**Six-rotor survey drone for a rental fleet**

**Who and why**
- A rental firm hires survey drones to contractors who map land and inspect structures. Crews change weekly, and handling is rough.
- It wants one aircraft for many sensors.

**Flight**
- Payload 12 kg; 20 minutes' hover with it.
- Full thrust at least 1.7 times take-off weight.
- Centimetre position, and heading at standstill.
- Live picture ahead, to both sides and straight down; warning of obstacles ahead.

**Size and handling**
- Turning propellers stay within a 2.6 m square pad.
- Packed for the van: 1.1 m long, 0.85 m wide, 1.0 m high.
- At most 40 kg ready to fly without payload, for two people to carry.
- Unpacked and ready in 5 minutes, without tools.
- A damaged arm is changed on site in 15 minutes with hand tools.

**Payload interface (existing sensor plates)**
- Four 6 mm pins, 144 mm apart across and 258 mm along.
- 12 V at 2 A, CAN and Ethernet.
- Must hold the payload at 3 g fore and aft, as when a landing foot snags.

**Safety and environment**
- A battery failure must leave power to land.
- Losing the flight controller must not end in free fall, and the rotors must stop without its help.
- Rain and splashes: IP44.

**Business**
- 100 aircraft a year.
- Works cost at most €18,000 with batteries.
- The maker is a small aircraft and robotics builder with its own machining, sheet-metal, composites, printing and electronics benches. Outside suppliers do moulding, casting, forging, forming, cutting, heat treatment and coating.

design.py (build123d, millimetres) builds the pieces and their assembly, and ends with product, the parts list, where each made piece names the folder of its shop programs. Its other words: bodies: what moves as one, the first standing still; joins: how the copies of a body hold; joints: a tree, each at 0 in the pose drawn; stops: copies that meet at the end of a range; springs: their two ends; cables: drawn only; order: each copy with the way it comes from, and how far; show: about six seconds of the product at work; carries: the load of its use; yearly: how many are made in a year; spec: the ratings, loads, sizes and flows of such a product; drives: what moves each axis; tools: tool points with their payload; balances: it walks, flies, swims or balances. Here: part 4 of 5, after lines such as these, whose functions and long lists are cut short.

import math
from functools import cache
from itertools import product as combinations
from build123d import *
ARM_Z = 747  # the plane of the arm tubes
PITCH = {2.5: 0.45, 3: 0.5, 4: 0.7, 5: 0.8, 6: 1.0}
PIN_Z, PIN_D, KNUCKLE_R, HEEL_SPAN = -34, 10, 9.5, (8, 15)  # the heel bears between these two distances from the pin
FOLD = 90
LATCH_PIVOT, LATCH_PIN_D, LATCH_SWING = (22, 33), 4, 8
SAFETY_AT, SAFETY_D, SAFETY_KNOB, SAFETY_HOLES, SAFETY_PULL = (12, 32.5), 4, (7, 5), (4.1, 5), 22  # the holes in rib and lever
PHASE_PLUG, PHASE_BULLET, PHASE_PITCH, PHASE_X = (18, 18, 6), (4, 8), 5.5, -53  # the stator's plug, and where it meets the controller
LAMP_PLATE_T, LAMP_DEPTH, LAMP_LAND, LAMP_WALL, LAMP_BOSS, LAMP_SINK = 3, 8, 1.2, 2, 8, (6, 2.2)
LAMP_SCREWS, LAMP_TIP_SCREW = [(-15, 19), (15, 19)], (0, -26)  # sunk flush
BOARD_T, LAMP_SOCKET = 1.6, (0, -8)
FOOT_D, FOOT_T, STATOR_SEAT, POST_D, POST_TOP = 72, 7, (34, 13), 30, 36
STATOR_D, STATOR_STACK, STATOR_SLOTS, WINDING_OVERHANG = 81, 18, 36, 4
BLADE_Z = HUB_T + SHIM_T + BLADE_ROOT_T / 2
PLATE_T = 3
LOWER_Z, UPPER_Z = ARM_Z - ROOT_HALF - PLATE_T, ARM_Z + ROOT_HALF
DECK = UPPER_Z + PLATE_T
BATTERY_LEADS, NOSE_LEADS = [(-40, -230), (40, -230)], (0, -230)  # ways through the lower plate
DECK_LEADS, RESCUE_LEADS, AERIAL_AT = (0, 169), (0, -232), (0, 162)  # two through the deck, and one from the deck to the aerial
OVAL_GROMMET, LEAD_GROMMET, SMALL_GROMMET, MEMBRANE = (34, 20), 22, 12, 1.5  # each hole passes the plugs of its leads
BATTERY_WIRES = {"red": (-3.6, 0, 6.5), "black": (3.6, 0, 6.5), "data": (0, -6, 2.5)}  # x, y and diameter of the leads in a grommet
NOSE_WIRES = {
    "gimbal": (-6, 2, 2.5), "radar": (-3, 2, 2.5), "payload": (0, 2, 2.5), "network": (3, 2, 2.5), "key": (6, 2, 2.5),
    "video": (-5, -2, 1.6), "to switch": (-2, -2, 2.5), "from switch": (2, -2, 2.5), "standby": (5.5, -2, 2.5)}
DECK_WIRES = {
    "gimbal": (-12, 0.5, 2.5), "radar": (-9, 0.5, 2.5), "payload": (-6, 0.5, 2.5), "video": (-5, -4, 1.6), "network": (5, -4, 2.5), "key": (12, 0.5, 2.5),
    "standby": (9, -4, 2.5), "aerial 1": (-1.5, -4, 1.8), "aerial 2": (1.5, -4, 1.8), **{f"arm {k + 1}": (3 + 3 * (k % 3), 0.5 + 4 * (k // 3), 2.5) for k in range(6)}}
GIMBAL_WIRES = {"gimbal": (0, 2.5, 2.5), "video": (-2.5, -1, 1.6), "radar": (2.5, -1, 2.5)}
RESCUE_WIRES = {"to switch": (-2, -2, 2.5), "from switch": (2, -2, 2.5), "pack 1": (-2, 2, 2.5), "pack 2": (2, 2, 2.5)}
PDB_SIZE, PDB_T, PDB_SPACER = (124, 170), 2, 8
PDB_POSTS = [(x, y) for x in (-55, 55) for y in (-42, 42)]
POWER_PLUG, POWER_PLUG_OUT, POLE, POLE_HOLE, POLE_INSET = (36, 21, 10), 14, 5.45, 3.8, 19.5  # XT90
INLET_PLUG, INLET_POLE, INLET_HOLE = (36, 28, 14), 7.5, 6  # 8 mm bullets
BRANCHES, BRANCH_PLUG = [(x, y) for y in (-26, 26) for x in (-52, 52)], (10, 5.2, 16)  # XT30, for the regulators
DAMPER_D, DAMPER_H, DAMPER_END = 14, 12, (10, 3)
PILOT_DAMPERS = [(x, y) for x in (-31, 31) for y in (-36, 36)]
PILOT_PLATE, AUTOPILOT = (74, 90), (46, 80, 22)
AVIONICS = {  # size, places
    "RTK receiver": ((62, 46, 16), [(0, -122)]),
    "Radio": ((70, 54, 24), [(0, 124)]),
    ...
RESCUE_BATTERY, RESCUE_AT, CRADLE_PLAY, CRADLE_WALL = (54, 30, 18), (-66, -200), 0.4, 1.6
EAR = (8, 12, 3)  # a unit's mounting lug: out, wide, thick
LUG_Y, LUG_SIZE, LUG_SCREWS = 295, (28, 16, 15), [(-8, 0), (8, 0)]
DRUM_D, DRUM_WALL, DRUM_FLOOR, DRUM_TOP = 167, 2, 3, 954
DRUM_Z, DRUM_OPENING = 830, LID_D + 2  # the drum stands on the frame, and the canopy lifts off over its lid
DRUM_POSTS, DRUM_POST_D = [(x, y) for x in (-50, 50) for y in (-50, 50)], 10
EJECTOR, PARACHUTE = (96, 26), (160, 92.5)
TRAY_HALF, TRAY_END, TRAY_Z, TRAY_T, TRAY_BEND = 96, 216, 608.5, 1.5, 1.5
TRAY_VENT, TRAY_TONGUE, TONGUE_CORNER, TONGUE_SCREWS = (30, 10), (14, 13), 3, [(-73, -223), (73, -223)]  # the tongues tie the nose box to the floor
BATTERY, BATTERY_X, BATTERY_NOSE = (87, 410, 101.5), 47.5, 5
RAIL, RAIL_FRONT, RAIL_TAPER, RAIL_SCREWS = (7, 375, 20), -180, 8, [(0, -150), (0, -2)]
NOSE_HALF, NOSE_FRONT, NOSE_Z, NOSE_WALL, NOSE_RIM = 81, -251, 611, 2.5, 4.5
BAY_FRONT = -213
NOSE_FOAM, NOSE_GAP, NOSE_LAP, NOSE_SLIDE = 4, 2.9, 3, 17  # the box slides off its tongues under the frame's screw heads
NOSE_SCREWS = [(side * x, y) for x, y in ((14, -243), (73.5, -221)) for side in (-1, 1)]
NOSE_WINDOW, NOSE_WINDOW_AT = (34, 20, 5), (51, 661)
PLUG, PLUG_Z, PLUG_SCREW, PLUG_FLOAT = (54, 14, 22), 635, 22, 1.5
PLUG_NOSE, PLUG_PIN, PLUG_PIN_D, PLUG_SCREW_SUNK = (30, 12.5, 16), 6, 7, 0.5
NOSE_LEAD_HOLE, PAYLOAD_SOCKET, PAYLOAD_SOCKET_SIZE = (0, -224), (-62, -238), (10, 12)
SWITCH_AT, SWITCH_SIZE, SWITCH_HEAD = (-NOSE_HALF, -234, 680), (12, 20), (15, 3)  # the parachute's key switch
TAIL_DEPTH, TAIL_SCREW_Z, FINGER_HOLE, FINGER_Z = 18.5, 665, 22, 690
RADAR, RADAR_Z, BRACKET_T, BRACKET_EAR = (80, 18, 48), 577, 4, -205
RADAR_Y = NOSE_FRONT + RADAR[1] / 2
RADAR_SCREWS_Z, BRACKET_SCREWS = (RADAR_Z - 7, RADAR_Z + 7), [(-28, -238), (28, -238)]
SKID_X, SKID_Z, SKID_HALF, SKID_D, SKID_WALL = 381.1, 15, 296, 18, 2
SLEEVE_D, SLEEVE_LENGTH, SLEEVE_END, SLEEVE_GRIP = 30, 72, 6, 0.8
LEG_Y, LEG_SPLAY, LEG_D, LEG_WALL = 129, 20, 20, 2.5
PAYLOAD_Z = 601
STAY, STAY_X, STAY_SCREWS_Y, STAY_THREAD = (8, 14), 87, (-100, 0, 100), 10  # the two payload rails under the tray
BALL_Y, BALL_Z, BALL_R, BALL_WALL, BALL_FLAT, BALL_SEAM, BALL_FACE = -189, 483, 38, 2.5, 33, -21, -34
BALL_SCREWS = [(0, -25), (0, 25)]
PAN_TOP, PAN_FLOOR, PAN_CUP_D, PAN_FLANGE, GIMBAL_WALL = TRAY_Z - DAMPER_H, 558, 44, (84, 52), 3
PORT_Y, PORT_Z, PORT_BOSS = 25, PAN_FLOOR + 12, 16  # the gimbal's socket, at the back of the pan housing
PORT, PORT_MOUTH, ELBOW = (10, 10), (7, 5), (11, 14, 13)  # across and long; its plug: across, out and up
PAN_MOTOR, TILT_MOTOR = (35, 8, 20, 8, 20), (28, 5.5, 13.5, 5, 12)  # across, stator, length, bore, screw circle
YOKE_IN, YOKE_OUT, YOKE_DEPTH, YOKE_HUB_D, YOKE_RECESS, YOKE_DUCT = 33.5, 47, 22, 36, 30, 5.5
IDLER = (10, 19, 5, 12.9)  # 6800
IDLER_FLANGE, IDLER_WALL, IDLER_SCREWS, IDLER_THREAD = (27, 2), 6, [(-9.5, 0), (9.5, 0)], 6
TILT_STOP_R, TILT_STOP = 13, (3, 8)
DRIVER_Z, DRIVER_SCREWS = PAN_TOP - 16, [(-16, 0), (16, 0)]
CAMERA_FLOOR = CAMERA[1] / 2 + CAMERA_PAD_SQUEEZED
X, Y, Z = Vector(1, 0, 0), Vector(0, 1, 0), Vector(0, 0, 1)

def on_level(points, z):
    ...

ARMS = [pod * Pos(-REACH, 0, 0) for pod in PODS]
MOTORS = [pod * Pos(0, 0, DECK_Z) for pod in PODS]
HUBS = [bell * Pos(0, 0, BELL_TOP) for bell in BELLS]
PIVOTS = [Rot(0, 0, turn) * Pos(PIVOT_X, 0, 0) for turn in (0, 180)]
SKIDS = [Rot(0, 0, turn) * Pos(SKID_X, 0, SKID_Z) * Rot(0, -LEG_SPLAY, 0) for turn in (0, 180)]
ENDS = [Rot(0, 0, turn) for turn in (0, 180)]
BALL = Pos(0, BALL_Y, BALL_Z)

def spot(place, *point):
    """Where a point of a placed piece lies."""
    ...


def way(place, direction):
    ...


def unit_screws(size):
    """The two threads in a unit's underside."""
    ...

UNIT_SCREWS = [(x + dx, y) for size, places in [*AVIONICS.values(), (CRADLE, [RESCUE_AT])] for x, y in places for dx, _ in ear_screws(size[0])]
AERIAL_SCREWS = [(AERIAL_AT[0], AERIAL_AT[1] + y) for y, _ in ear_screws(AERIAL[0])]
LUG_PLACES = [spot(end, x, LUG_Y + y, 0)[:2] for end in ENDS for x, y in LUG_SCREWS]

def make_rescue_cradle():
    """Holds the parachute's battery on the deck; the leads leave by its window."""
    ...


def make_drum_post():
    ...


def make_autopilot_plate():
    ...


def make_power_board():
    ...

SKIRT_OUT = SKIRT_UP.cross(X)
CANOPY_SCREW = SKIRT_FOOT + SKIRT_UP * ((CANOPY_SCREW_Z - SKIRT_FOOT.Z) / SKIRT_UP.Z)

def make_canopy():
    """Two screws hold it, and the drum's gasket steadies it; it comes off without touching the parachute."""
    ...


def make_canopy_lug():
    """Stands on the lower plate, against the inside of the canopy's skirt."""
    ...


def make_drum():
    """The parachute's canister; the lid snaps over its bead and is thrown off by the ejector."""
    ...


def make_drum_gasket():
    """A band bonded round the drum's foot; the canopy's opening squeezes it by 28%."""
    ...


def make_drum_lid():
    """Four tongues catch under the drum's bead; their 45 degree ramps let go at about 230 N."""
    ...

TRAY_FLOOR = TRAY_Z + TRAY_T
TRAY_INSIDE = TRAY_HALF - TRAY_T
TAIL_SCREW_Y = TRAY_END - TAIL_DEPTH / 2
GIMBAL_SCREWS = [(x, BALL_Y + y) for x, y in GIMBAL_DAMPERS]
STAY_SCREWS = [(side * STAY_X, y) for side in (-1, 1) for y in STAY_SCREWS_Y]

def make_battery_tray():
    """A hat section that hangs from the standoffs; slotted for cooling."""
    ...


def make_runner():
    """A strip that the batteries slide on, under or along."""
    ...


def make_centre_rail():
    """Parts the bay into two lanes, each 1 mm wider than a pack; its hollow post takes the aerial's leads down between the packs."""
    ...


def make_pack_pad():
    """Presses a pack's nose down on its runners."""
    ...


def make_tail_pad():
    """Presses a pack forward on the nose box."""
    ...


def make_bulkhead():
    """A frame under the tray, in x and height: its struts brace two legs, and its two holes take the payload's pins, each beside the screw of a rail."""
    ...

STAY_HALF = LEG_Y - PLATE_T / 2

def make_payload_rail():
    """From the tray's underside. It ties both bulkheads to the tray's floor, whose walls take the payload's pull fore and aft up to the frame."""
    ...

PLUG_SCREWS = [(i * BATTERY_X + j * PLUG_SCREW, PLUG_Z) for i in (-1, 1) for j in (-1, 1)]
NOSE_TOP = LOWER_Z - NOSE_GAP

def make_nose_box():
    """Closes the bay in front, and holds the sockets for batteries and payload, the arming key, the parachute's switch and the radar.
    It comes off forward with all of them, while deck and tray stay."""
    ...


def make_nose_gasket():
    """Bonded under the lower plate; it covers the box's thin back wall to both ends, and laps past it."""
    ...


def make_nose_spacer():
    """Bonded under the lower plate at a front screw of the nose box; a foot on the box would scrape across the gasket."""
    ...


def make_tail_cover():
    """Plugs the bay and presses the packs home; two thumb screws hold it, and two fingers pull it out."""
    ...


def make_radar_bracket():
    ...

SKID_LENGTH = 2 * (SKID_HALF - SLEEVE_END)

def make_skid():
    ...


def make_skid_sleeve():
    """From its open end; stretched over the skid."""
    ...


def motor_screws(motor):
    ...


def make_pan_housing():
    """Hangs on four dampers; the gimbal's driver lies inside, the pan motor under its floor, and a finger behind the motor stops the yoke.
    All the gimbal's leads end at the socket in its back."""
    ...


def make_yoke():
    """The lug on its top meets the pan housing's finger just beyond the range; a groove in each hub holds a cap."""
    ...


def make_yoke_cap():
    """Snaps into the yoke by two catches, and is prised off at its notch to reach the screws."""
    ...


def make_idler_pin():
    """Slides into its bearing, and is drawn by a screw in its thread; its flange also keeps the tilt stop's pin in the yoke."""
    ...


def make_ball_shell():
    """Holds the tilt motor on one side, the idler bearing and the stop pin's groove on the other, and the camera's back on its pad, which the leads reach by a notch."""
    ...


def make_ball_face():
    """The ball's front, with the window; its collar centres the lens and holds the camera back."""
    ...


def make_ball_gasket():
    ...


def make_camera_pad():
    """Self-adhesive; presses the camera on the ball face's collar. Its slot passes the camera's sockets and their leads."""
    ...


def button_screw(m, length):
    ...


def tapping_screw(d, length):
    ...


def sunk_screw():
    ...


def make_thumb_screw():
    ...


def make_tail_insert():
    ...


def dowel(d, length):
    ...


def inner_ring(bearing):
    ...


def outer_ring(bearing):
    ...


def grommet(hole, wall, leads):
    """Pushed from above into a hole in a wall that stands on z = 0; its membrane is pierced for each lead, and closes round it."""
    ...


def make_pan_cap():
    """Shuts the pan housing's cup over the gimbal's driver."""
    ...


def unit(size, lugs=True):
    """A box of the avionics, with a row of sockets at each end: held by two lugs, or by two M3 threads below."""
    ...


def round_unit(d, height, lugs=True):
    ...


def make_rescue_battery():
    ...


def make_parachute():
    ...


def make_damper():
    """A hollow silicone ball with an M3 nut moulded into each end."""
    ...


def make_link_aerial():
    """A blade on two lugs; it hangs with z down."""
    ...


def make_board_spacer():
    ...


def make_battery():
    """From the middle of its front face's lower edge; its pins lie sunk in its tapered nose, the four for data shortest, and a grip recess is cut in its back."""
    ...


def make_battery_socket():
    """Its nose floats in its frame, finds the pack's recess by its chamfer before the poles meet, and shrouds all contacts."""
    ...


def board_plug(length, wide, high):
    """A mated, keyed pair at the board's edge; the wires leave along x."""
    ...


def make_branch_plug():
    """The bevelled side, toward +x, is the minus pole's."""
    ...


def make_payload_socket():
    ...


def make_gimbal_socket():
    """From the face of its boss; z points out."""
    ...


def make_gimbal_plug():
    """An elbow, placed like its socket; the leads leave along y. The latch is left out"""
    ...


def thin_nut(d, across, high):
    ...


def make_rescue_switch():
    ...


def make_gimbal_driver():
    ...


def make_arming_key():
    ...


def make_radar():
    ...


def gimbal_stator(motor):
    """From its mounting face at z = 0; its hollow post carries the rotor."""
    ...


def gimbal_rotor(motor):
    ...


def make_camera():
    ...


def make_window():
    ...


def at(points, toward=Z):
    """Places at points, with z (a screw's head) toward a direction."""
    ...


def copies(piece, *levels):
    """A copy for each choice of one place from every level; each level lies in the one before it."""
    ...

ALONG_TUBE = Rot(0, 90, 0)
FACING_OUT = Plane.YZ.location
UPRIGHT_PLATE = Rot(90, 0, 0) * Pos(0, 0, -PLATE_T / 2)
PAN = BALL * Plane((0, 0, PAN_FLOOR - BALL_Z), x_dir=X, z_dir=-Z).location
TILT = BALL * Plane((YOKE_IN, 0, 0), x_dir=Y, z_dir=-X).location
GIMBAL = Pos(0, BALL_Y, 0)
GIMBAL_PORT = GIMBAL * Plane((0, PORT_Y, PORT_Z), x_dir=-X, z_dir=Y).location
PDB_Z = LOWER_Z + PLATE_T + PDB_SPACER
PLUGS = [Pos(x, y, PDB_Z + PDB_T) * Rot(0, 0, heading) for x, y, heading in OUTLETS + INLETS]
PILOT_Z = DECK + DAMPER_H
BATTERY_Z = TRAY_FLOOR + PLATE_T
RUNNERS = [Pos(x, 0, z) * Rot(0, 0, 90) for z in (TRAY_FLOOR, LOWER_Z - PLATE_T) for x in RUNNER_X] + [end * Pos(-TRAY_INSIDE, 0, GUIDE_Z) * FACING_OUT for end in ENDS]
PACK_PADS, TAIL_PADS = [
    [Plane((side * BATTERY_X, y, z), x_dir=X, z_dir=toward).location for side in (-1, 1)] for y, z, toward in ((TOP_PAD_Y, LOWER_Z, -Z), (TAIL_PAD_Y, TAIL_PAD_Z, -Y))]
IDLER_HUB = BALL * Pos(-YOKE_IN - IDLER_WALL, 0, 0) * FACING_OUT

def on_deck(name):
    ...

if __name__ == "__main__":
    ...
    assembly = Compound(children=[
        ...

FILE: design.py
        *copies(make_skid(), SKIDS, [Pos(0, SKID_LENGTH / 2, 0) * Rot(90, 0, 0)]),  # Skid
        *copies(make_skid_sleeve(), SKIDS, ENDS, at([(0, SKID_HALF - SLEEVE_LENGTH, 0)], Y)),  # Skid sleeve
        *copies(make_bulkhead(), at([(0, -LEG_Y, 0), (0, LEG_Y, 0)]), [UPRIGHT_PLATE]),  # Bulkhead
        *copies(make_payload_rail(), at([(side * STAY_X, 0, TRAY_Z) for side in (-1, 1)])),  # Payload rail
        *copies(button_screw(4, 10), at(on_level(STAY_SCREWS, TRAY_FLOOR))),  # Payload rail screw
        *copies(button_screw(4, 12), ENDS, at([(side * STAY_X, -STAY_HALF - PLATE_T, PAYLOAD_Z) for side in (-1, 1)], -Y)),  # Bulkhead screw
        make_battery_tray(),  # Battery tray-1
        *copies(make_runner(), RUNNERS),  # Runner
        Pos(0, 0, TRAY_FLOOR) * make_centre_rail(),  # Centre rail-1
        *copies(tapping_screw(2.9, 9.5), at(on_level(RAIL_SCREWS, TRAY_Z), -Z)),  # Rail screw
        Plane((*AERIAL_AT, TRAY_Z), x_dir=Y, z_dir=-Z).location * make_link_aerial(),  # Link aerial-1
        *copies(tapping_screw(2.9, 13), at(on_level(AERIAL_SCREWS, TRAY_Z - EAR[2]), -Z)),  # Aerial screw
        *copies(tapping_screw(2.9, 13), at(on_level(TONGUE_SCREWS, TRAY_Z), -Z)),  # Tongue screw
        *copies(make_pack_pad(), PACK_PADS),  # Pack pad
        *copies(make_battery(), at([(side * BATTERY_X, BAY_FRONT, BATTERY_Z) for side in (-1, 1)])),  # Battery
        make_tail_cover(),  # Tail cover-1
        *copies(make_tail_pad(), TAIL_PADS),  # Tail pad
        *copies(make_tail_insert(), [Plane((side * (TRAY_INSIDE - 0.3), TAIL_SCREW_Y, TAIL_SCREW_Z), z_dir=X * side).location for side in (-1, 1)]),  # Tail insert
        *copies(make_thumb_screw(), [Plane((side * TRAY_HALF, TAIL_SCREW_Y, TAIL_SCREW_Z), z_dir=X * side).location for side in (-1, 1)]),  # Thumb screw
        make_nose_box(),  # Nose box-1
        Pos(0, 0, LOWER_Z - NOSE_FOAM) * make_nose_gasket(),  # Nose gasket-1
        *copies(make_nose_spacer(), at(on_level(NOSE_SCREWS[:2], NOSE_TOP))),  # Nose spacer
        Pos(*NOSE_LEAD_HOLE, NOSE_Z) * grommet(SMALL_GROMMET, NOSE_WALL, GIMBAL_WIRES.values()),  # Nose grommet-1
        Pos(*PAYLOAD_SOCKET, NOSE_Z) * make_payload_socket(),  # Payload socket-1
        Pos(*PAYLOAD_SOCKET, NOSE_Z + NOSE_WALL) * thin_nut(PAYLOAD_SOCKET_SIZE[0], 16, 5),  # Socket nut-1
        Pos(SWITCH_AT) * FACING_OUT * make_rescue_switch(),  # Rescue switch-1
        Pos(SWITCH_AT) * FACING_OUT * Pos(0, 0, NOSE_WALL) * thin_nut(SWITCH_SIZE[0], 18, 6),  # Switch nut-1
        *copies(tapping_screw(2.9, 13), at(on_level(NOSE_SCREWS, LOWER_Z + PLATE_T))),  # Nose screw
        *copies(make_battery_socket(), at([(side * BATTERY_X, -TRAY_END, PLUG_Z) for side in (-1, 1)])),  # Battery socket
        *copies(sunk_screw(), at([(x, BAY_FRONT - PLUG_SCREW_SUNK, z) for x, z in PLUG_SCREWS], Y)),  # Plug screw
        Plane.XZ.location * Pos(*NOSE_WINDOW_AT, -NOSE_FRONT - NOSE_WINDOW[2]) * make_arming_key(),  # Arming key-1
        make_radar_bracket(),  # Radar bracket-1
        *copies(tapping_screw(2.9, 13), at(on_level(BRACKET_SCREWS, NOSE_Z - BRACKET_T), -Z)),  # Bracket screw
        Pos(0, RADAR_Y, RADAR_Z) * make_radar(),  # Radar-1
        *copies(button_screw(3, 10), [Plane((side * (RADAR[0] / 2 + BRACKET_T), RADAR_Y, z), z_dir=X * side).location for side in (-1, 1) for z in RADAR_SCREWS_Z]),  # Radar screw
        *copies(make_board_spacer(), at(on_level(PDB_POSTS, LOWER_Z + PLATE_T))),  # Board spacer
        Pos(0, 0, PDB_Z) * make_power_board(),  # Power board-1
        *copies(board_plug(*POWER_PLUG), PLUGS[:6]),  # Power plug
        *copies(board_plug(*INLET_PLUG), PLUGS[6:]),  # Inlet plug
        *copies(make_branch_plug(), [Pos(x, y, PDB_Z + PDB_T) * ENDS[x < 0] for x, y in BRANCHES]),  # Branch plug
        *copies(button_screw(3, 6), at(on_level(PDB_POSTS, LOWER_Z), -Z) + at(on_level(PDB_POSTS, PDB_Z + PDB_T))),  # Board screw
        *copies(make_damper(), at(on_level(PILOT_DAMPERS, DECK))),  # Damper
        *copies(make_damper(), at(on_level(GIMBAL_SCREWS, PAN_TOP))),  # Gimbal damper
        *copies(button_screw(3, 6), at(on_level(PILOT_DAMPERS, UPPER_Z), -Z) + at(on_level(PILOT_DAMPERS, PILOT_Z + PLATE_T))),  # Damper screw
        Pos(0, 0, PILOT_Z) * make_autopilot_plate(),  # Autopilot plate-1
        Pos(0, 0, PILOT_Z + PLATE_T) * unit(AUTOPILOT, lugs=False),  # Autopilot-1
        *copies(button_screw(3, 8), at(on_level(unit_screws(AUTOPILOT), PILOT_Z), -Z)),  # Autopilot screw
        *copies(unit(AVIONICS["RTK receiver"][0]), on_deck("RTK receiver")),  # RTK receiver
        *copies(unit(AVIONICS["Radio"][0]), on_deck("Radio")),  # Radio
        *copies(unit(AVIONICS["Regulator 5 V"][0]), on_deck("Regulator 5 V")),  # Regulator 5 V
        *copies(unit(AVIONICS["Regulator 12 V"][0]), on_deck("Regulator 12 V")),  # Regulator 12 V
        *copies(unit(AVIONICS["CAN hub"][0]), on_deck("CAN hub")),  # CAN hub
        *copies(unit(AVIONICS["Stop relay"][0]), on_deck("Stop relay")),  # Stop relay
        *copies(unit(AVIONICS["Rescue charger"][0]), on_deck("Rescue charger")),  # Rescue charger
        *copies(unit(AVIONICS["Second autopilot"][0]), on_deck("Second autopilot")),  # Second autopilot
        Pos(*RESCUE_AT, DECK) * make_rescue_battery(),  # Rescue battery-1
        Pos(*RESCUE_AT, DECK) * make_rescue_cradle(),  # Rescue cradle-1
        *copies(round_unit(*AVIONICS["Antenna"][0][1:]), on_deck("Antenna")),  # Antenna
        *copies(button_screw(3, 6), at(on_level(UNIT_SCREWS, DECK + EAR[2]))),  # Unit screw
        *copies(make_drum_post(), at(on_level(DRUM_POSTS, DECK))),  # Drum post
        *copies(button_screw(4, 10), at(on_level(DRUM_POSTS, UPPER_Z), -Z)),  # Post screw
        make_canopy(),  # Canopy-1
        *copies(make_canopy_lug(), ENDS, at([(0, LUG_Y, LOWER_Z + PLATE_T)])),  # Canopy lug
        *copies(tapping_screw(2.9, 13), at(on_level(LUG_PLACES, LOWER_Z), -Z)),  # Lug screw
        *copies(tapping_screw(2.9, 9.5), ENDS, at([CANOPY_SCREW], SKIRT_OUT)),  # Canopy screw
        Pos(0, 0, DRUM_Z) * make_drum_gasket(),  # Drum gasket-1
        Pos(0, 0, DRUM_Z) * make_drum(),  # Drum-1
        *copies(button_screw(4, 12), at(on_level(DRUM_POSTS, DRUM_Z + DRUM_FLOOR))),  # Drum screw
        Pos(0, 0, DRUM_Z + DRUM_FLOOR) * round_unit(*EJECTOR, lugs=False),  # Ejector-1
        *copies(sunk_screw(), at(on_level(unit_screws(EJECTOR), DRUM_Z), -Z)),  # Ejector screw
        Pos(0, 0, DRUM_Z + DRUM_FLOOR + EJECTOR[1]) * make_parachute(),  # Parachute-1
        Pos(0, 0, DRUM_Z) * make_drum_lid(),  # Drum lid-1
        *copies(button_screw(3, 6), at(on_level(GIMBAL_SCREWS, TRAY_FLOOR))),  # Gimbal top screw
        GIMBAL * make_pan_housing(),  # Pan housing-1
        *copies(button_screw(3, 6), at(on_level(GIMBAL_SCREWS, PAN_TOP - GIMBAL_WALL), -Z)),  # Gimbal screw
        GIMBAL * Pos(0, 0, DRIVER_Z) * make_gimbal_driver(),  # Gimbal driver-1
        *copies(tapping_screw(2.2, 6.5), [GIMBAL], at(on_level(DRIVER_SCREWS, DRIVER_Z + BOARD_T))),  # Driver screw
        GIMBAL * Pos(0, 0, PAN_TOP) * make_pan_cap(),  # Pan cap-1
        GIMBAL_PORT * make_gimbal_socket(),  # Gimbal socket-1
        GIMBAL_PORT * make_gimbal_plug(),  # Gimbal plug-1
        PAN * gimbal_stator(PAN_MOTOR),  # Pan stator-1
        PAN * gimbal_rotor(PAN_MOTOR),  # Pan rotor-1
        *copies(button_screw(2.5, 6), [PAN], at(on_level(motor_screws(PAN_MOTOR), -GIMBAL_WALL), -Z) + at(on_level(motor_screws(PAN_MOTOR), PAN_MOTOR[2] + GIMBAL_WALL))),  # Pan screw
        BALL * make_yoke(),  # Yoke-1
        *copies(make_yoke_cap(), [BALL], ENDS, [Pos(YOKE_OUT, 0, 0) * FACING_OUT]),  # Yoke cap
        IDLER_HUB * make_idler_pin(),  # Idler pin-1
        *copies(tapping_screw(2.2, 6.5), [IDLER_HUB], at(on_level(IDLER_SCREWS, -IDLER_FLANGE[1]), -Z)),  # Idler screw
        IDLER_HUB * Pos(0, TILT_STOP_R, 0) * dowel(*TILT_STOP),  # Tilt stop-1
        BALL * Pos(-BALL_FLAT, 0, 0) * ALONG_TUBE * inner_ring(IDLER),  # Idler inner ring-1
        BALL * Pos(-BALL_FLAT, 0, 0) * ALONG_TUBE * outer_ring(IDLER),  # Idler outer ring-1
        TILT * gimbal_stator(TILT_MOTOR),  # Tilt stator-1
        TILT * gimbal_rotor(TILT_MOTOR),  # Tilt rotor-1
        *copies(button_screw(2.5, 6), [TILT], at(on_level(motor_screws(TILT_MOTOR), -GIMBAL_WALL), -Z) + at(on_level(motor_screws(TILT_MOTOR), TILT_MOTOR[2] + BALL_WALL))),  # Tilt screw
        BALL * make_ball_shell(),  # Ball shell-1
        BALL * Pos(0, CAMERA_FLOOR, 0) * Rot(90, 0, 0) * make_camera_pad(),  # Camera pad-1
        BALL * make_camera(),  # Camera-1
        BALL * Pos(0, BALL_SEAM, 0) * Rot(90, 0, 0) * make_ball_gasket(),  # Ball gasket-1
        BALL * make_ball_face(),  # Ball face-1
        BALL * Pos(0, BALL_FACE, 0) * Rot(-90, 0, 0) * make_window(),  # Window-1
        *copies(tapping_screw(2.2, 9.5), [BALL], at([(x, BALL_SEAM - 3, z) for x, z in BALL_SCREWS], -Y)),  # Ball screw
    ])


# ================================================================ product
SIX = range(6)
HERE = Location()


def every(name, count):
    return [f"{name}-{n + 1}" for n in range(count)]


def on_arm(k, name, each=1):
    """The copies of a piece that arm k carries."""
    return [f"{name}-{k * each + n + 1}" for n in range(each)]


def blade_names(k):
    return on_arm(k // 2, "Blade CW" if k % 2 else "Blade CCW", 2)


def made(name, material, finish, **more):
    return name, {"folder": name.lower().replace(" ", "_"), "material": material, "finish": finish, **more}


def bought(name, what, finish, **more):
    return name, {"bought": what, "finish": finish, **more}


def threads(m, mouths, along, depth):
    return [{"male": False, "d": m, "pitch": PITCH[m], "from": list(p), "to": list(Vector(p) + along * depth)} for p in mouths]


def avionics(name, what, grams, threaded=None):
    more = {"threads": threads(3, on_level(unit_screws(threaded), 0), Z, 7)} if threaded else {}
    return bought(name, what, BLACK, material="ABS", grams=grams, **more)


def gimbal_motor(axis, motor, what, grams):
    return [bought(f"{axis} stator", what, BLACK, grams=grams, threads=threads(2.5, on_level(motor_screws(motor), 0), Z, 4.5)),
            bought(f"{axis} rotor", what, BLACK, grams=grams, threads=threads(2.5, on_level(motor_screws(motor), motor[2]), -Z, 4.5))]


ALU, STRONG_ALU, LAMINATE = "aluminium 6061-T6", "aluminium 7075-T6", "phenolic laminate"
ANODISED, CARBON, BLACK, DARK_STEEL = "black anodised", "#232221 plastic", "#1c1c1c plastic", "blackened steel"
FRAMELESS = "frameless outrunner motor 81 x 18: wound stator of 36 slots and ring of 42 magnets, 100 rpm/V, 52 V 65 A"
SCREWS = {
    "ISO7380 M2.5x6": ["Pan screw", "Tilt screw"], "ISO7380 M3x6": ["Board screw", "Unit screw", "Gimbal top screw", "Damper screw", "Gimbal screw"],
    "ISO7380 M3x8": ["Autopilot screw"], "ISO7380 M3x10": ["Radar screw", "Lamp tip screw"], "ISO7380 M3x12": ["Lamp screw"],
    "ISO7380 M3x25": ["Tee screw"], "ISO7380 M4x8": ["Socket peg", "Mount peg"],
    "ISO7380 M4x10": ["Lower plate screw", "Upper plate screw", "Post screw", "Beam screw", "Payload rail screw"],
    "ISO7380 M4x12": ["Tray screw", "Leg socket screw", "Drum screw", "Bulkhead screw"], "ISO7380 M4x30": ["Hub screw"], "ISO7380 M5x10": ["Retainer screw"],
    "ISO7380 M6x25": ["Blade screw"], "ISO4762 M3x10": ["Collar screw"], "ISO4762 M3x12": ["Controller screw"], "ISO4762 M4x12": ["Motor screw"],
    "ISO4762 M4x14": ["Strut screw"], "ISO4762 M4x16": ["Socket screw", "Mount screw"], "ISO10642 M3x8": ["Plug screw", "Ejector screw"], "TAPPING 2.2x9.5": ["Ball screw"],
    "TAPPING 2.2x6.5": ["Driver screw", "Idler screw"], "TAPPING 2.9x9.5": ["Canopy screw", "Rail screw", "Loom screw"],
    "TAPPING 2.9x13": ["Nose screw", "Bracket screw", "Lug screw", "Tongue screw", "Aerial screw", "Keeper screw"],
}
PIECES = dict([
    *[made(name, LAMINATE, CARBON) for name in ("Side web", "End web", "Runner", "Autopilot plate")],
    *[made(name, ALU, ANODISED) for name in (
        "Arm tube", "Controller ring", "Controller housing", "Motor mount", "Motor base", "Motor bell", "Bearing spacer",
        "Leg socket", "Brace clamp", "Skid tee", "Standoff", "Drum post", "Bridle beam", "Payload rail", "Idler pin", "Nose spacer")],
    *[made(name, STRONG_ALU, ANODISED) for name in ("Root block", "Arm socket", "Latch lever", "Propeller hub", "Hub cap", "Leg", "Skid", "Lower plate", "Bulkhead")],
    made("Upper plate", STRONG_ALU, ANODISED, threads=threads(3, on_level(UNIT_SCREWS, 0), Z, PLATE_T)),
    made("Lamp plate", STRONG_ALU, ANODISED, threads=threads(3, [(*LAMP_TIP_SCREW, 0)], Z, LAMP_PLATE_T)),
    *[made(name, "aluminium 5052-H32", ANODISED) for name in ("Controller floor", "Battery tray")],
    *[made(name, "stainless steel 303", "stainless steel") for name in ("Latch pin", "Shaft retainer", "Blade pivot")],
    *[made(name, "PA12", BLACK) for name in (
        "Nose box", "Tail cover", "Radar bracket", "Canopy lug", "Rescue cradle", "Drum lid", "Pan housing", "Yoke", "Yoke cap", "Ball shell", "Ball face",
        "Plug holder", "Loom clamp", "Loom saddle", "Centre rail")],
    *[made(name, "PPS-GF40", "#2b2b2b plastic") for name in ("Blade CCW", "Blade CW")],
    *[made(name, "stainless steel 420", "stainless steel") for name in ("Motor shaft", "Hinge pin")],
    *[made(name, "phosphor bronze", "bronze") for name in ("Hinge bush", "Blade bush")],
    made("Latch spring", "stainless steel 304", "stainless steel"),
    made("Blade shim", "acetal (POM)", BLACK),
    made("Lamp cap", "PC", "#262626 plastic"),
    *[made(name, "rubber EPDM", "#2a2a2a rubber") for name in ("Skid sleeve", "Lamp gasket")],
    *[made(name, "foam", "#1c1c1c rubber") for name in ("Nose gasket", "Drum gasket", "Ball gasket", "Camera pad", "Pack pad", "Tail pad")],  # closed-cell EPDM
    made("Drum", "ABS", BLACK),
    made("Canopy", "ABS", "#36a85f paint"),
    made("Power board", "FR4", "green"),
    made("Lamp board", "FR4", "green"),
    *[bought(name, standard, DARK_STEEL) for standard, names in SCREWS.items() for name in names],
    bought("Root dowel", "ISO2338 4x10", "stainless steel"),
    bought("Pin clip", "DIN6799 8", "stainless steel"),
    bought("Latch clip", "DIN6799 3.2", "stainless steel"),
    bought("Safety pin", "ball detent pin 4 x 20, on a lanyard", DARK_STEEL, grams=3),
    bought("Wave washer", "wave washer for a 24 mm bearing, free height 2, 40 N at 1", "steel", grams=0.3),
    bought("Tilt stop", "ISO2338 3x8", "stainless steel"),
    bought("Disc spring", "disc spring DIN 2093 C 16 x 8.2 x 0.4, free height 0.9, 140 N at 0.6", "stainless steel", grams=0.5),
    bought("Socket nut", "ISO4035 M10x0.75", "steel"),
    bought("Switch nut", "ISO4035 M12x1", "steel"),
    bought("Tail insert", "INSERT M4x6", "brass"),
    bought("Thumb screw", "knurled thumb screw DIN 464 M4 x 8", DARK_STEEL, grams=7, threads=[{"male": True, "d": 4, "pitch": 0.7, "from": [0, 0, 0], "to": [0, 0, -8]}]),
    *[bought(f"Motor bearing {which} ring", "BEARING 6901", "steel") for which in ("inner", "outer")],
    *[bought(f"Idler {which} ring", "BEARING 6800", "steel") for which in ("inner", "outer")],
    bought("Stator", FRAMELESS, "copper", grams=400),
    bought("Magnet ring", FRAMELESS, DARK_STEEL, grams=115),
    bought("Speed controller", "potted field-oriented motor driver for 14S, 100 V 80 A, isolated PWM input, three-pole phase socket, 12 V lamp output", BLACK, grams=65),
    bought("Phase plug", "keyed three-pole motor plug with 4 mm bullets, 70 A", BLACK, grams=6),
    bought("Grommet", "slit cable grommet 24 x 17", "black rubber", material="rubber EPDM", grams=3),
    *[bought(name, "slit oval membrane grommet for a 34 x 20 hole", "black rubber", material="rubber EPDM", grams=2) for name in ("Battery grommet", "Deck grommet")],
    bought("Loom grommet", "slit membrane grommet for a 22 mm hole", "black rubber", material="rubber EPDM", grams=2),
    *[bought(name, "slit membrane grommet for a 12 mm hole", "black rubber", material="rubber EPDM", grams=0.5)
      for name in ("Nose grommet", "Aerial grommet", "Rescue grommet", "Phase grommet")],
    bought("Pan cap", "membrane plug for a 40 mm bore", "black rubber", material="rubber EPDM", grams=3),
    bought("Edge trim", "U-section edge trim for 3 mm sheet, cut to length", "black rubber", material="rubber EPDM", grams=2),
    bought("Battery", "lithium polymer smart pack 14S 51.8 V 27 Ah 5 C, 8 C for 30 s, in a hard case, with protection board, fuse, thermistor, current sensor, "
           "a gauge that reports on CAN, and a back-to-back MOSFET switch with precharge, which conducts both ways in flight",
           "#2c2c2e plastic", grams=6000),
    bought("Battery socket", "blind-mate battery connector 100 V 180 A with two shrouded power poles and four data poles, floating 1.5 each way", BLACK, grams=45,
           threads=threads(3, [(side * PLUG_SCREW, 0, 0) for side in (-1, 1)], -Y, 8)),
    bought("Arm plug", "XT90 cable socket with two signal poles, 90 A", BLACK, grams=9),
    bought("Loom plug", "XT90 cable plug with two signal poles, 90 A", BLACK, grams=9),
    bought("Power plug", "XT90 plug and board socket, 90 A", "yellow plastic", grams=16),
    bought("Inlet plug", "keyed two-pole plug and board socket with 8 mm bullets, 120 A, 200 A for 30 s", BLACK, grams=40),
    bought("Payload socket", "sealed push-pull panel socket M10 x 0.75, 12 V 2 A, CAN and Ethernet", BLACK, grams=8,
           threads=[{"male": True, "d": PAYLOAD_SOCKET_SIZE[0], "pitch": 0.75, "from": [0, 0, 0], "to": [0, 0, PAYLOAD_SOCKET_SIZE[1]]}]),
    bought("Gimbal socket", "sealed ten-pole push-pull socket 10 mm, 12 V 2 A, CAN and Ethernet", BLACK, grams=5),
    bought("Gimbal plug", "sealed ten-pole push-pull elbow plug, 12 V 2 A, CAN and Ethernet", BLACK, grams=10),
    bought("Branch plug", "XT30 plug and board socket, 15 A", "yellow plastic", grams=2),
    bought("Board spacer", "brass hexagon spacer M3 x 8", "brass", material="brass C360", grams=1.3, threads=threads(3, [(0, 0, 0)], Z, PDB_SPACER)),

    # Four carry the autopilot at 20 Hz and four the gimbal at 18 Hz, well under the rotors' 43 to 70 Hz
    *[bought(name, f"hollow silicone mount 14 x 12, M3 both ends, {rate} N/mm", "black rubber", material="silicone", grams=2,
             threads=threads(3, [(0, 0, 0)], Z, DAMPER_END[1]) + threads(3, [(0, 0, DAMPER_H)], -Z, DAMPER_END[1])) for name, rate in (("Damper", 0.5), ("Gimbal damper", 1))],
    avionics("Autopilot", "flight controller 5 V 3 W with three inertial units, barometer, compass and two isolated CAN ports for smart packs", 95, AUTOPILOT),
    avionics("RTK receiver", "dual-antenna RTK GNSS receiver 5 V 1 W", 55),
    avionics("Radio", "control and video radio 12 V 10 W, with two control outputs, two Ethernet ports, two aerial ports and a stop output", 110),
    avionics("Link aerial", "twin-element blade aerial 2.4 GHz", 30),
    avionics("Regulator 5 V", "DC-DC converter 100 V to 5 V 5 A, with voltage sensing", 45),
    avionics("Regulator 12 V", "DC-DC converter 100 V to 12 V 6 A", 60),
    avionics("CAN hub", "CAN hub 12 V with three isolated, terminated ports, each with a 2 A fuse", 40),
    avionics("Stop relay", "flight termination relay with two supply inputs, 5 V and 7.4 V, six normally closed PWM lines that change over to a second flight controller, a 5 V output for it, "
             "key, radio, parachute and two heartbeat inputs, and a firing output", 40),
    avionics("Rescue charger", "balancing charger 5 V 1 A for a 2S lithium polymer pack", 15),
    avionics("Second autopilot", "flight controller 5 V 1 W with a damped inertial unit, barometer, control input and heartbeat output", 50),
    bought("Rescue switch", "sealed two-pole key switch M12 x 1, 30 V 4 A", BLACK, grams=18,
           threads=[{"male": True, "d": SWITCH_SIZE[0], "pitch": 1, "from": [0, 0, 0], "to": [0, 0, SWITCH_SIZE[1]]}]),
    avionics("Antenna", "helical multi-band GNSS antenna", 28),
    avionics("Rescue battery", "lithium polymer pack 2S 7.4 V 0.8 Ah in a hard case, with protection board and thermistor", 55),
    avionics("Ejector", "parachute ejector 7.4 V with gas generator, firing input, and tilt and free-fall sensor", 210, (EJECTOR[0], EJECTOR[0])),
    bought("Parachute", "packed rescue parachute for 50 kg", "orange fabric", material="fabric", grams=850),
    bought("Arming key", "sealed membrane key with lamp, 5 V", BLACK, grams=2),
    bought("Radar", "77 GHz obstacle radar 12 V 2.5 W, CAN", "#2a2a2a plastic", grams=90,
           threads=[t for side in (-1, 1) for t in threads(3, [(side * RADAR[0] / 2, 0, z - RADAR_Z) for z in RADAR_SCREWS_Z], X * -side, 7)]),
    bought("Gimbal driver", "varnished two-axis brushless gimbal driver board 12 V 2 A, CAN", "green", material="FR4", grams=12),
    *gimbal_motor("Pan", PAN_MOTOR, "hollow-shaft gimbal motor 35 x 20 with bearings and magnetic encoder, 12 V 1.5 A", 30),
    *gimbal_motor("Tilt", TILT_MOTOR, "hollow-shaft gimbal motor 28 x 13.5 with bearings and magnetic encoder, 12 V 1 A", 15),
    bought("Camera", "zoom camera module with inertial sensor and H.265 encoder, Ethernet, 12 V 2.5 W", BLACK, grams=60),
    bought("Window", "coated glass window 30 x 1.5", "#3d6653 plastic", material="glass", grams=3),
])

ARM_PIECES = {
    "Arm socket": 1, "Hinge bush": 2, "Socket screw": 2, "Socket peg": 1, "Latch spring": 1, "Arm tube": 1, "Grommet": 1, "Controller ring": 1,
    "Controller floor": 1, "Controller housing": 1, "Speed controller": 1, "Phase plug": 1, "Controller screw": 4, "Motor mount": 1, "Mount screw": 3, "Mount peg": 2,
    "Lamp plate": 1, "Lamp gasket": 1, "Lamp board": 1, "Lamp cap": 1, "Lamp screw": 2, "Lamp tip screw": 1,
    "Motor base": 1, "Motor screw": 4, "Phase grommet": 1, "Stator": 1, "Motor bearing outer ring": 2, "Wave washer": 1}
ROTOR_PIECES = {
    "Motor bearing inner ring": 2, "Bearing spacer": 1, "Motor shaft": 1, "Motor bell": 1, "Magnet ring": 1, "Shaft retainer": 1, "Retainer screw": 1, "Propeller hub": 1,
    "Hub cap": 1, "Hub screw": 4, "Blade pivot": 2, "Blade shim": 4, "Disc spring": 2, "Blade screw": 2}
BODIES = {
    "frame": ["Lower plate-1"],
    **{f"arm {k + 1}": [c for name, each in ARM_PIECES.items() for c in on_arm(k, name, each)] for k in SIX},
    **{f"lever {k + 1}": [f"{name}-{k + 1}" for name in ("Latch lever", "Latch pin", "Latch clip")] for k in SIX},
    **{f"safety pin {k + 1}": on_arm(k, "Safety pin") for k in SIX},
    **{f"propeller {k + 1}": [c for name, each in ROTOR_PIECES.items() for c in on_arm(k, name, each)] for k in SIX},
    **{f"blade {k + 1}{letter}": [name, bush] for k in SIX for letter, name, bush in zip("ab", blade_names(k), on_arm(k, "Blade bush", 2))},
    "yoke": ["Yoke-1", "Pan rotor-1", *every("Pan screw", 6)[3:], *every("Yoke cap", 2), "Idler pin-1", *every("Idler screw", 2), "Tilt stop-1",
             "Idler inner ring-1", "Tilt stator-1", *every("Tilt screw", 3)],
    "ball": ["Ball shell-1", "Ball gasket-1", "Ball face-1", "Camera pad-1", "Camera-1", "Window-1", *every("Ball screw", 2), "Tilt rotor-1", *every("Tilt screw", 6)[3:], "Idler outer ring-1"],
}

ARM_JOINS = [  # piece, copies on each arm, what it is joined to, how
    ("Root dowel", 4, "Root block", "glue"), ("Plug holder", 1, "Root block", "glue"), ("Arm plug", 1, "Plug holder", "glue"),
    ("Hinge bush", 2, "Arm socket", "glue"), ("Pin clip", 1, "Hinge pin", "snap"), ("Latch clip", 1, "Latch pin", "snap"),
    ("Arm tube", 1, "Arm socket", "clamp"), ("Arm tube", 1, "Motor mount", "clamp"), ("Controller ring", 1, "Arm tube", "glue"),
    ("Grommet", 1, "Arm tube", "press"), ("Speed controller", 1, "Controller housing", "glue"), ("Stator", 1, "Motor base", "glue"),
    ("Motor bearing inner ring", 2, "Motor shaft", "press"), ("Phase plug", 1, "Speed controller", "press"),  # by the spring of its bullets
    ("Motor shaft", 1, "Motor bell", "press"), ("Magnet ring", 1, "Motor bell", "glue"), ("Phase grommet", 1, "Motor base", "snap"),
    # The glue on these screws is threadlocker; the other screws in metal have a nylon locking patch that their names leave out
    ("Retainer screw", 1, "Motor shaft", "glue"), ("Hub screw", 4, "Motor bell", "glue"), ("Blade screw", 2, "Propeller hub", "glue"), ("Motor screw", 4, "Motor base", "glue")]
PLATE_GROMMETS = [*every("Battery grommet", 2), "Loom grommet-1", "Aerial grommet-1"]
DECK_LININGS = [*every("Edge trim", 2), "Deck grommet-1", "Rescue grommet-1"]
BOARD_PLUGS = every("Power plug", 6) + every("Inlet plug", 2) + every("Branch plug", len(BRANCHES))
JOINS = [
    *[[c, f"{other}-{k + 1}", how] for k in SIX for name, each, other, how in ARM_JOINS for c in on_arm(k, name, each)],
    *[[on_arm(k, "Motor bearing outer ring", 2)[0], f"Motor base-{k + 1}", "press"] for k in SIX],
    *[[bush, blade, "glue"] for k in SIX for bush, blade in zip(on_arm(k, "Blade bush", 2), blade_names(k))],
    *[[tee, f"Skid-{n // 2 + 1}", "glue"] for n, tee in enumerate(every("Skid tee", 4))],
    *[[f"Leg-{n}", f"{other}-{n}", how] for n in range(1, 5) for other, how in (("Leg socket", "clamp"), ("Brace clamp", "clamp"), ("Skid tee", "glue"))],
    *[[sleeve, f"Skid-{n // 2 + 1}", "press"] for n, sleeve in enumerate(every("Skid sleeve", 4))],
    *[[c, "Lower plate-1", "glue"] for c in every("Side web", 4) + every("End web", 2) + every("Bulkhead", 2) + every("Runner", 8)[4:] + every("Pack pad", 2) + every("Nose spacer", 2)],
    *[[c, "Battery tray-1", "glue"] for c in every("Runner", 4) + every("Runner", 10)[8:]],
    *[[c, "Tail cover-1", "glue"] for c in every("Tail pad", 2)],
    *[[c, "Power board-1", "solder"] for c in BOARD_PLUGS],  # each is a mated pair, of which only the socket is soldered
    *[[c, "Tail cover-1", "press"] for c in every("Tail insert", 2)],  # melted in by their knurls
    *[[c, "Yoke-1", "snap"] for c in every("Yoke cap", 2)],
    *[[c, "Lower plate-1", "snap"] for c in PLATE_GROMMETS],
    *[[c, "Upper plate-1", "snap"] for c in DECK_LININGS],
    ["Nose grommet-1", "Nose box-1", "snap"], ["Drum lid-1", "Drum-1", "snap"], ["Arming key-1", "Nose box-1", "glue"], ["Window-1", "Ball face-1", "glue"],
    ["Idler outer ring-1", "Ball shell-1", "glue"], ["Pan cap-1", "Pan housing-1", "press"], ["Drum gasket-1", "Drum-1", "glue"],
    ["Nose gasket-1", "Lower plate-1", "glue"], ["Gimbal socket-1", "Pan housing-1", "glue"], ["Gimbal plug-1", "Gimbal socket-1", "press"],
    ["Camera pad-1", "Ball shell-1", "glue"],
]


def hinge(name, on, moves, place, point, axis, **more):
    return {"name": name, "type": "hinge", "on": on, "moves": moves, "at": spot(place, *point), "axis": way(place, axis), **more}


def arm_joints(k):
    n = k + 1
    return [
        # Folded, the lamps clear the floor by 85 mm, and by about 80 under the aircraft's weight, which is enough for rough ground
        hinge(f"fold {n}", "frame", f"arm {n}", ARMS[k], (0, 0, PIN_Z), Y, range=[0, FOLD], holds_by=[f"Latch lever-{n}", f"Root block-{n}"],
              after={f"safety {n}": SAFETY_PULL, f"latch {n}": LATCH_SWING, f"blade fold {n}a": FOLD, f"blade fold {n}b": -FOLD}),
        hinge(f"latch {n}", f"arm {n}", f"lever {n}", ARMS[k], (LATCH_PIVOT[0], 0, LATCH_PIVOT[1]), Y, range=[0, LATCH_SWING], after={f"safety {n}": SAFETY_PULL}),
        {"name": f"safety {n}", "type": "slide", "on": f"arm {n}", "moves": f"safety pin {n}", "at": spot(ARMS[k], SAFETY_AT[0], 0, SAFETY_AT[1]), "axis": way(ARMS[k], -Y),
         "range": [0, SAFETY_PULL], "comes_out": True},
        hinge(f"rotor {n}", f"arm {n}", f"propeller {n}", MOTORS[k], (0, 0, STATOR_SEAT[1] + STATOR_STACK / 2), Z * (-1) ** k),
        *[hinge(f"blade fold {n}{letter}", f"propeller {n}", f"blade {n}{letter}", HUBS[k] * pivot, (0, 0, BLADE_Z), Z, range=[-FOLD, FOLD], holds_by=[shim, name])
          for letter, pivot, shim, name in zip("ab", PIVOTS, on_arm(k, "Blade shim", 4)[1::2], blade_names(k))]]


def arm_stops(k):
    n = k + 1
    return [
        *[{"joint": f"fold {n}", "at": angle, "between": [f"Arm socket-{n}", f"Root block-{n}"]} for angle in (0, FOLD)],
        *[{"joint": f"latch {n}", "at": angle, "between": [f"Latch lever-{n}", f"{other}-{n}"]} for angle, other in ((0, "Root block"), (LATCH_SWING, "Arm socket"))],
        {"joint": f"safety {n}", "at": 0, "between": [f"Safety pin-{n}", f"Latch lever-{n}"]},
        *[{"joint": f"blade fold {n}{letter}", "at": angle, "between": [name, f"Propeller hub-{n}"]} for letter, name in zip("ab", blade_names(k)) for angle in (-FOLD, FOLD)]]


def put(names, direction=None, travel=40, place=HERE):
    step = {"put": [names] if isinstance(names, str) else names}
    return step if direction is None else {**step, "from": way(place, direction), "travel": travel}


def group(name, steps, direction, travel, place=HERE):
    """Built aside, then put in as one."""
    return [{"group": name, "steps": steps}, put("@" + name, direction, travel, place)]


def root_steps(k):
    dowels = on_arm(k, "Root dowel", 4)
    root = [put(on_arm(k, "Root block")), put(dowels[:2], -Z, 15), put(dowels[2:], Z, 15), put(on_arm(k, "Plug holder"), -X, 60, ARMS[k]), put(on_arm(k, "Arm plug"), X, 70, ARMS[k])]
    return group(f"root {k + 1}", root, Z, 40)


def arm_steps(k):
    def fit(name, direction=None, travel=40, each=1):
        return put(on_arm(k, name, each), direction, travel, ARMS[k])

    n, arm, pegs = k + 1, ARMS[k], on_arm(k, "Mount peg", 2)
    lower, upper = map(list, zip(on_arm(k, "Motor bearing outer ring", 2), on_arm(k, "Motor bearing inner ring", 2)))
    bell = [fit("Motor bell"), fit("Motor shaft", Z, 45), fit("Magnet ring", -Z, 30)]
    motor = [fit("Motor base"), put(lower, -Z, 20), fit("Bearing spacer", Z, 30), fit("Wave washer", Z, 15), put(upper, Z, 20), fit("Phase grommet", Z, 15), fit("Stator", Z),
             *group(f"bell {n}", bell, Z, 45), fit("Shaft retainer", -Z, 15), fit("Retainer screw", -Z, 20)]
    whole = [
        fit("Arm socket"), *[put(bush, side, 25, arm) for bush, side in zip(on_arm(k, "Hinge bush", 2), (-Y, Y))], fit("Arm tube", X, 80),
        fit("Socket peg", Z, 25), fit("Socket screw", -Y, 35, 2), fit("Controller ring", X, 170), fit("Grommet", Z, 15), fit("Motor mount", X, 100),
        put(pegs[0], -Y, 25, arm), put(pegs[1], Y, 25, arm), fit("Mount screw", -Y, 45, 3), fit("Controller floor", Z, 15),
        fit("Lamp plate", X, 15), fit("Lamp gasket", X, 15), fit("Lamp board", X, 15), fit("Lamp cap", X, 15), fit("Lamp screw", X, 25, 2), fit("Lamp tip screw", X, 25),
        fit("Phase plug", Z, 15), *group(f"motor {n}", motor, Z, 20), fit("Motor screw", -Z, 75, 4),
        {"group": f"controller {n}", "steps": [fit("Controller housing"), fit("Speed controller", -Z, 20)]},
        {"put": [f"@controller {n}"], "path": [[round(v * (PHASE_BULLET[1] + 1), 3) for v in way(arm, -X)], [0, 0, 25]]}, fit("Controller screw", Z, 30, 4)]
    loom_end = [fit("Loom saddle"), fit("Loom plug", Z, 15), fit("Loom clamp", Z, 20), fit("Loom screw", Z, 20, 2)]
    return [*group(f"loom end {n}", loom_end, X, 60, arm), fit("Keeper screw", X, 65, 2), *group(f"arm {n} complete", whole, X, 30, arm),
            fit("Hinge pin", -Y, 45), fit("Pin clip", -Z, 20), fit("Latch spring", Z, 25), fit("Latch lever", Z, 25), fit("Latch pin", -Y, 35),
            fit("Latch clip", Z, 15), fit("Safety pin", -Y, 30)]


def propeller_steps(k):
    shims = on_arm(k, "Blade shim", 4)
    blades = [step for blade, bush in zip(blade_names(k), on_arm(k, "Blade bush", 2)) for step in group(f"bushed {blade}", [put(blade), put(bush, Z, 15)], Z, 30)]
    return [put(on_arm(k, "Propeller hub"), Z, 15), put(on_arm(k, "Blade pivot", 2), Z, 15), put(shims[0::2], Z, 15), *blades, put(shims[1::2], Z, 15),
            put(on_arm(k, "Disc spring", 2), Z, 15), put(on_arm(k, "Hub cap"), Z, 15), put(on_arm(k, "Hub screw", 4), Z, 35), put(on_arm(k, "Blade screw", 2), Z, 30)]


def gear_steps(side):
    skid = SKIDS[side]
    gear = [put(on_arm(side, "Skid")), *[put(tee, end, 200, skid) for tee, end in zip(on_arm(side, "Skid tee", 2), (-Y, Y))],
            put(on_arm(side, "Tee screw", 2), -Z, 30, skid), put(on_arm(side, "Leg", 2), Z, 40, skid), put(on_arm(side, "Brace clamp", 2), Z, 120, skid),
            *[put(sleeve, end, 75, skid) for sleeve, end in zip(on_arm(side, "Skid sleeve", 2), (Y, -Y))]]
    return [*group(f"gear {side + 1}", gear, -Z, 170, skid), put(on_arm(side, "Collar screw", 4), -Y, 25, skid), put(on_arm(side, "Strut screw", 2), -Y, 25, skid)]


def both_ends(name, direction, travel, each=1):
    """Copies that go in from two opposite sides, those on the -x or -y side first."""
    return [put(on_arm(n, name, each), direction * side, travel) for n, side in enumerate((-1, 1))]


GIMBAL_STEPS = [  # built, wired and tested on the bench
    put("Pan housing-1"), put(["Pan stator-1", "Pan rotor-1"], -Z, 15), put(every("Pan screw", 3), Z, 45), put("Gimbal socket-1", Y, 15), put("Gimbal driver-1", Z, 25),
    put(every("Driver screw", 2), Z, 25), put("Pan cap-1", Z, 15), put("Yoke-1", -Z, 20), put(every("Pan screw", 6)[3:], -Z, 80),
    *group("camera ball", [
        put("Ball shell-1"), put(["Tilt stator-1", "Tilt rotor-1"], X, 25), put(every("Tilt screw", 6)[3:], -X, 65), put(["Idler outer ring-1", "Idler inner ring-1"], -X, 15),
        put("Camera pad-1", -Y, 60), put("Camera-1", -Y, 60), put("Ball gasket-1", -Y, 25), put("Ball face-1", -Y, 25), put(every("Ball screw", 2), -Y, 25), put("Window-1", -Y, 15)], -Z, 70),
    put(every("Tilt screw", 3), X, 25), put("Tilt stop-1", -X, 25), put("Idler pin-1", -X, 25), put(every("Idler screw", 2), -X, 20),
    put("Yoke cap-1", X, 15), put("Yoke cap-2", -X, 15)]
UNITS = [c for name, (_, places) in AVIONICS.items() for c in every(name, len(places))]
ORDER = [
    put("Lower plate-1"), put(PLATE_GROMMETS, Z, 15), *[step for k in SIX for step in root_steps(k)], put(every("Lower plate screw", 24), -Z, 25),
    put(every("Canopy lug", 2), Z, 20), put(every("Lug screw", 4), -Z, 20), put(every("Board spacer", 4), Z, 15), put(every("Board screw", 4), -Z, 15),
    put([*every("Runner", 8)[4:], *every("Pack pad", 2), *every("Nose spacer", 2), "Nose gasket-1"], -Z, 15),
    *group("distribution", [put("Power board-1"), put(BOARD_PLUGS, Z, 20)], Z, 50), put(every("Board screw", 8)[4:], Z, 50),
    put(every("Standoff", 8), Z, 55),
    *group("tray", [put("Battery tray-1"), put(every("Runner", 4), Z, 115), put(every("Runner", 10)[8:], Y, 420), put("Centre rail-1", Z, 115), put(every("Rail screw", 2), -Z, 15),
                    put(every("Payload rail", 2), -Z, 15), put(every("Payload rail screw", len(STAY_SCREWS)), Z, 120),
                    put(every("Gimbal damper", 4), -Z, 15), put(every("Gimbal top screw", 4), Z, 120)], -Z, 120),
    put(every("Tray screw", 8), -Z, 130), put("Link aerial-1", -Z, 15), put(every("Aerial screw", 2), -Z, 75),
    put(every("Side web", 4) + every("End web", 2), Z, 60),
    *group("deck", [
        put("Upper plate-1"), put(DECK_LININGS, Z, 15), put(every("Bridle beam", 2), -Z, 15), put(every("Beam screw", 4), Z, 15),
        put(every("Drum post", 4), Z, 15), put(every("Post screw", 4), -Z, 15), put(every("Damper", 4), Z, 15), put(every("Damper screw", 4), -Z, 15),
        *group("pilot", [put("Autopilot plate-1"), put("Autopilot-1", Z, 15), put(every("Autopilot screw", 2), -Z, 15)], Z, 70), put(every("Damper screw", 8)[4:], Z, 65),
        put([*UNITS, "Rescue battery-1"], Z, 70), put("Rescue cradle-1", Z, 70), put(every("Unit screw", len(UNIT_SCREWS)), Z, 70)], Z, 30),
    put(every("Upper plate screw", 32), Z, 80),
    {"group": "nose", "steps": [
        put("Nose box-1"), put("Payload socket-1", -Z, 20), put("Socket nut-1", Z, 110), put("Nose grommet-1", Z, 115),
        {"put": every("Battery socket", 2), "path": [[0, -13, 0], [0, 0, 110]]},
        put("Rescue switch-1", -X, 25), {"put": ["Switch nut-1"], "path": [[20, 0, 0], [0, 0, 55]]}, put(every("Plug screw", 4), Y, 20), put("Arming key-1", -Y, 15)]},
    {"put": ["@nose"], "path": [[0, -NOSE_SLIDE, 0], [0, 0, -130]]}, put(every("Nose screw", 4), Z, 85), put(every("Tongue screw", 2), -Z, 20),
    put(every("Leg socket", 4), -Z, 15), put(every("Leg socket screw", 8), Z, 85),
    put(every("Bulkhead", 2), -Z, 140), *both_ends("Bulkhead screw", Y, 20, 2), *gear_steps(0), *gear_steps(1),
    *[step for k in SIX for step in arm_steps(k)],
    *group("drum", [put("Drum-1"), put("Drum gasket-1", -Z, 20), put("Ejector-1", Z, 130), put(every("Ejector screw", 2), -Z, 15)], Z, 20), put(every("Drum screw", 4), Z, 140),
    put("Parachute-1", Z, 100), put("Drum lid-1", Z, 20),
    put("Canopy-1", Z, 240), *[put(screw, SKIRT_OUT, 20, end) for screw, end in zip(every("Canopy screw", 2), ENDS)],
    *group("gimbal", GIMBAL_STEPS, -Z, 20), put(every("Gimbal screw", 4), -Z, 160), {"put": ["Gimbal plug-1"], "path": [[0, 22, 0], [0, 0, -140]]},
    put("Radar bracket-1", -Z, 15), put(every("Bracket screw", 2), -Z, 60), put("Radar-1", -Y, 30), *both_ends("Radar screw", X, 20, 2),
    *[step for k in SIX for step in propeller_steps(k)],
    put(every("Battery", 2), Y, 440), *group("tail", [put("Tail cover-1"), *both_ends("Tail insert", X, 15), put(every("Tail pad", 2), -Y, 15)], Y, 30), *both_ends("Thumb screw", X, 20),
]


def cable(d, colour, *points):
    """Each point: body, place, point and direction there."""
    return {"d": d, "finish": f"{colour} rubber", "through": [[body, spot(place, *p), way(place, Vector(toward).normalized())] for body, place, p, toward in points]}


def loom(d, colour, *points):
    """A cable that stays on the frame."""
    return cable(d, colour, *[("frame", HERE, p, toward) for p, toward in points])


def pair(d, *points):
    """A red and a black core, side by side."""
    return [loom(d, colour, *[(Vector(p) + shift * d * 0.55 * beside, toward) for p, toward, beside in points]) for colour, shift in (("red", -1), ("black", 1))]


def seal(name, wires, place, top, toward=-Z):
    """Where a lead passes the membrane of a grommet."""
    x, y, _ = wires[name]
    return (place[0] + x, place[1] + y, top + MEMBRANE / 2), toward


PLATE_TOP, RUN_Z = LOWER_Z + PLATE_T, ARM_Z + 4  # the leads between the plates run over the board's plugs and under the bridle beams
PLATE_SEAL = PLATE_TOP + MEMBRANE / 2
HUB_SIDE = AVIONICS["Stop relay"][1][0][0] - AVIONICS["Stop relay"][0][0] / 2
RADIO_BACK = AVIONICS["Radio"][1][0][1] + AVIONICS["Radio"][0][1] / 2


def from_side(name, side, port):
    """From a port of the stop relay (1) or the CAN hub (-1) down through the deck."""
    (x, y, _), _ = hole = seal(name, DECK_WIRES, DECK_LEADS, DECK)
    return [((side * HUB_SIDE, 174 + 3 * port, DECK + 10), X * -side), ((x + side * 13, y, DECK + 14), X * -side), hole]


def from_radio(name):
    (x, _, _), _ = hole = seal(name, DECK_WIRES, DECK_LEADS, DECK)
    return [((x, RADIO_BACK, DECK + 15), Y), hole]


def to_nose(name):
    """From under the deck's grommet forward between the plates, and down into the nose box."""
    return [((DECK_WIRES[name][0], DECK_LEADS[1] - 24, RUN_Z), -Y), ((NOSE_WIRES[name][0], NOSE_LEADS[1] + 28, RUN_Z), -Y), seal(name, NOSE_WIRES, NOSE_LEADS, PLATE_TOP)]


def out_of_nose(name):
    return seal(name, GIMBAL_WIRES, NOSE_LEAD_HOLE, NOSE_Z + NOSE_WALL)


def to_gimbal(name):
    """Out of the nose box, between the dampers, over the pan housing, and down into the plug at its back."""
    x = GIMBAL_WIRES[name][0]
    return [out_of_nose(name), ((x, -TRAY_END + 4, TRAY_Z - 4), Y), ((x, BALL_Y + PORT_Y - 4, TRAY_Z - 4), Y), (spot(GIMBAL_PORT, -x - 1, ELBOW[2], ELBOW[1]), -Z)]


def from_pack(n, side):
    """A pack's data lead: from its socket up through both plates, round the front antenna, to the autopilot."""
    x, y = BATTERY_LEADS[n]
    behind = y + BATTERY_WIRES["data"][1]
    return loom(2.5, "grey", ((side * (BATTERY_X - 18), -227, PLUG_Z + PLUG[2] / 2), Z), ((side * (BATTERY_X - 16), behind - 1, 680), Z), ((x, behind, PLATE_SEAL), Z),
                ((x / 2, behind + 3, ARM_Z), X * -side), seal(f"pack {n + 1}", RESCUE_WIRES, RESCUE_LEADS, DECK, Z), ((side * 14, -225, DECK + 26), (side, 0.6, 0.5)),
                ((side * 24, -200, DECK + 32), Y), ((side * 11, -95, DECK + 28), Y), ((side * 11, -40, PILOT_PORT + 5), Y))
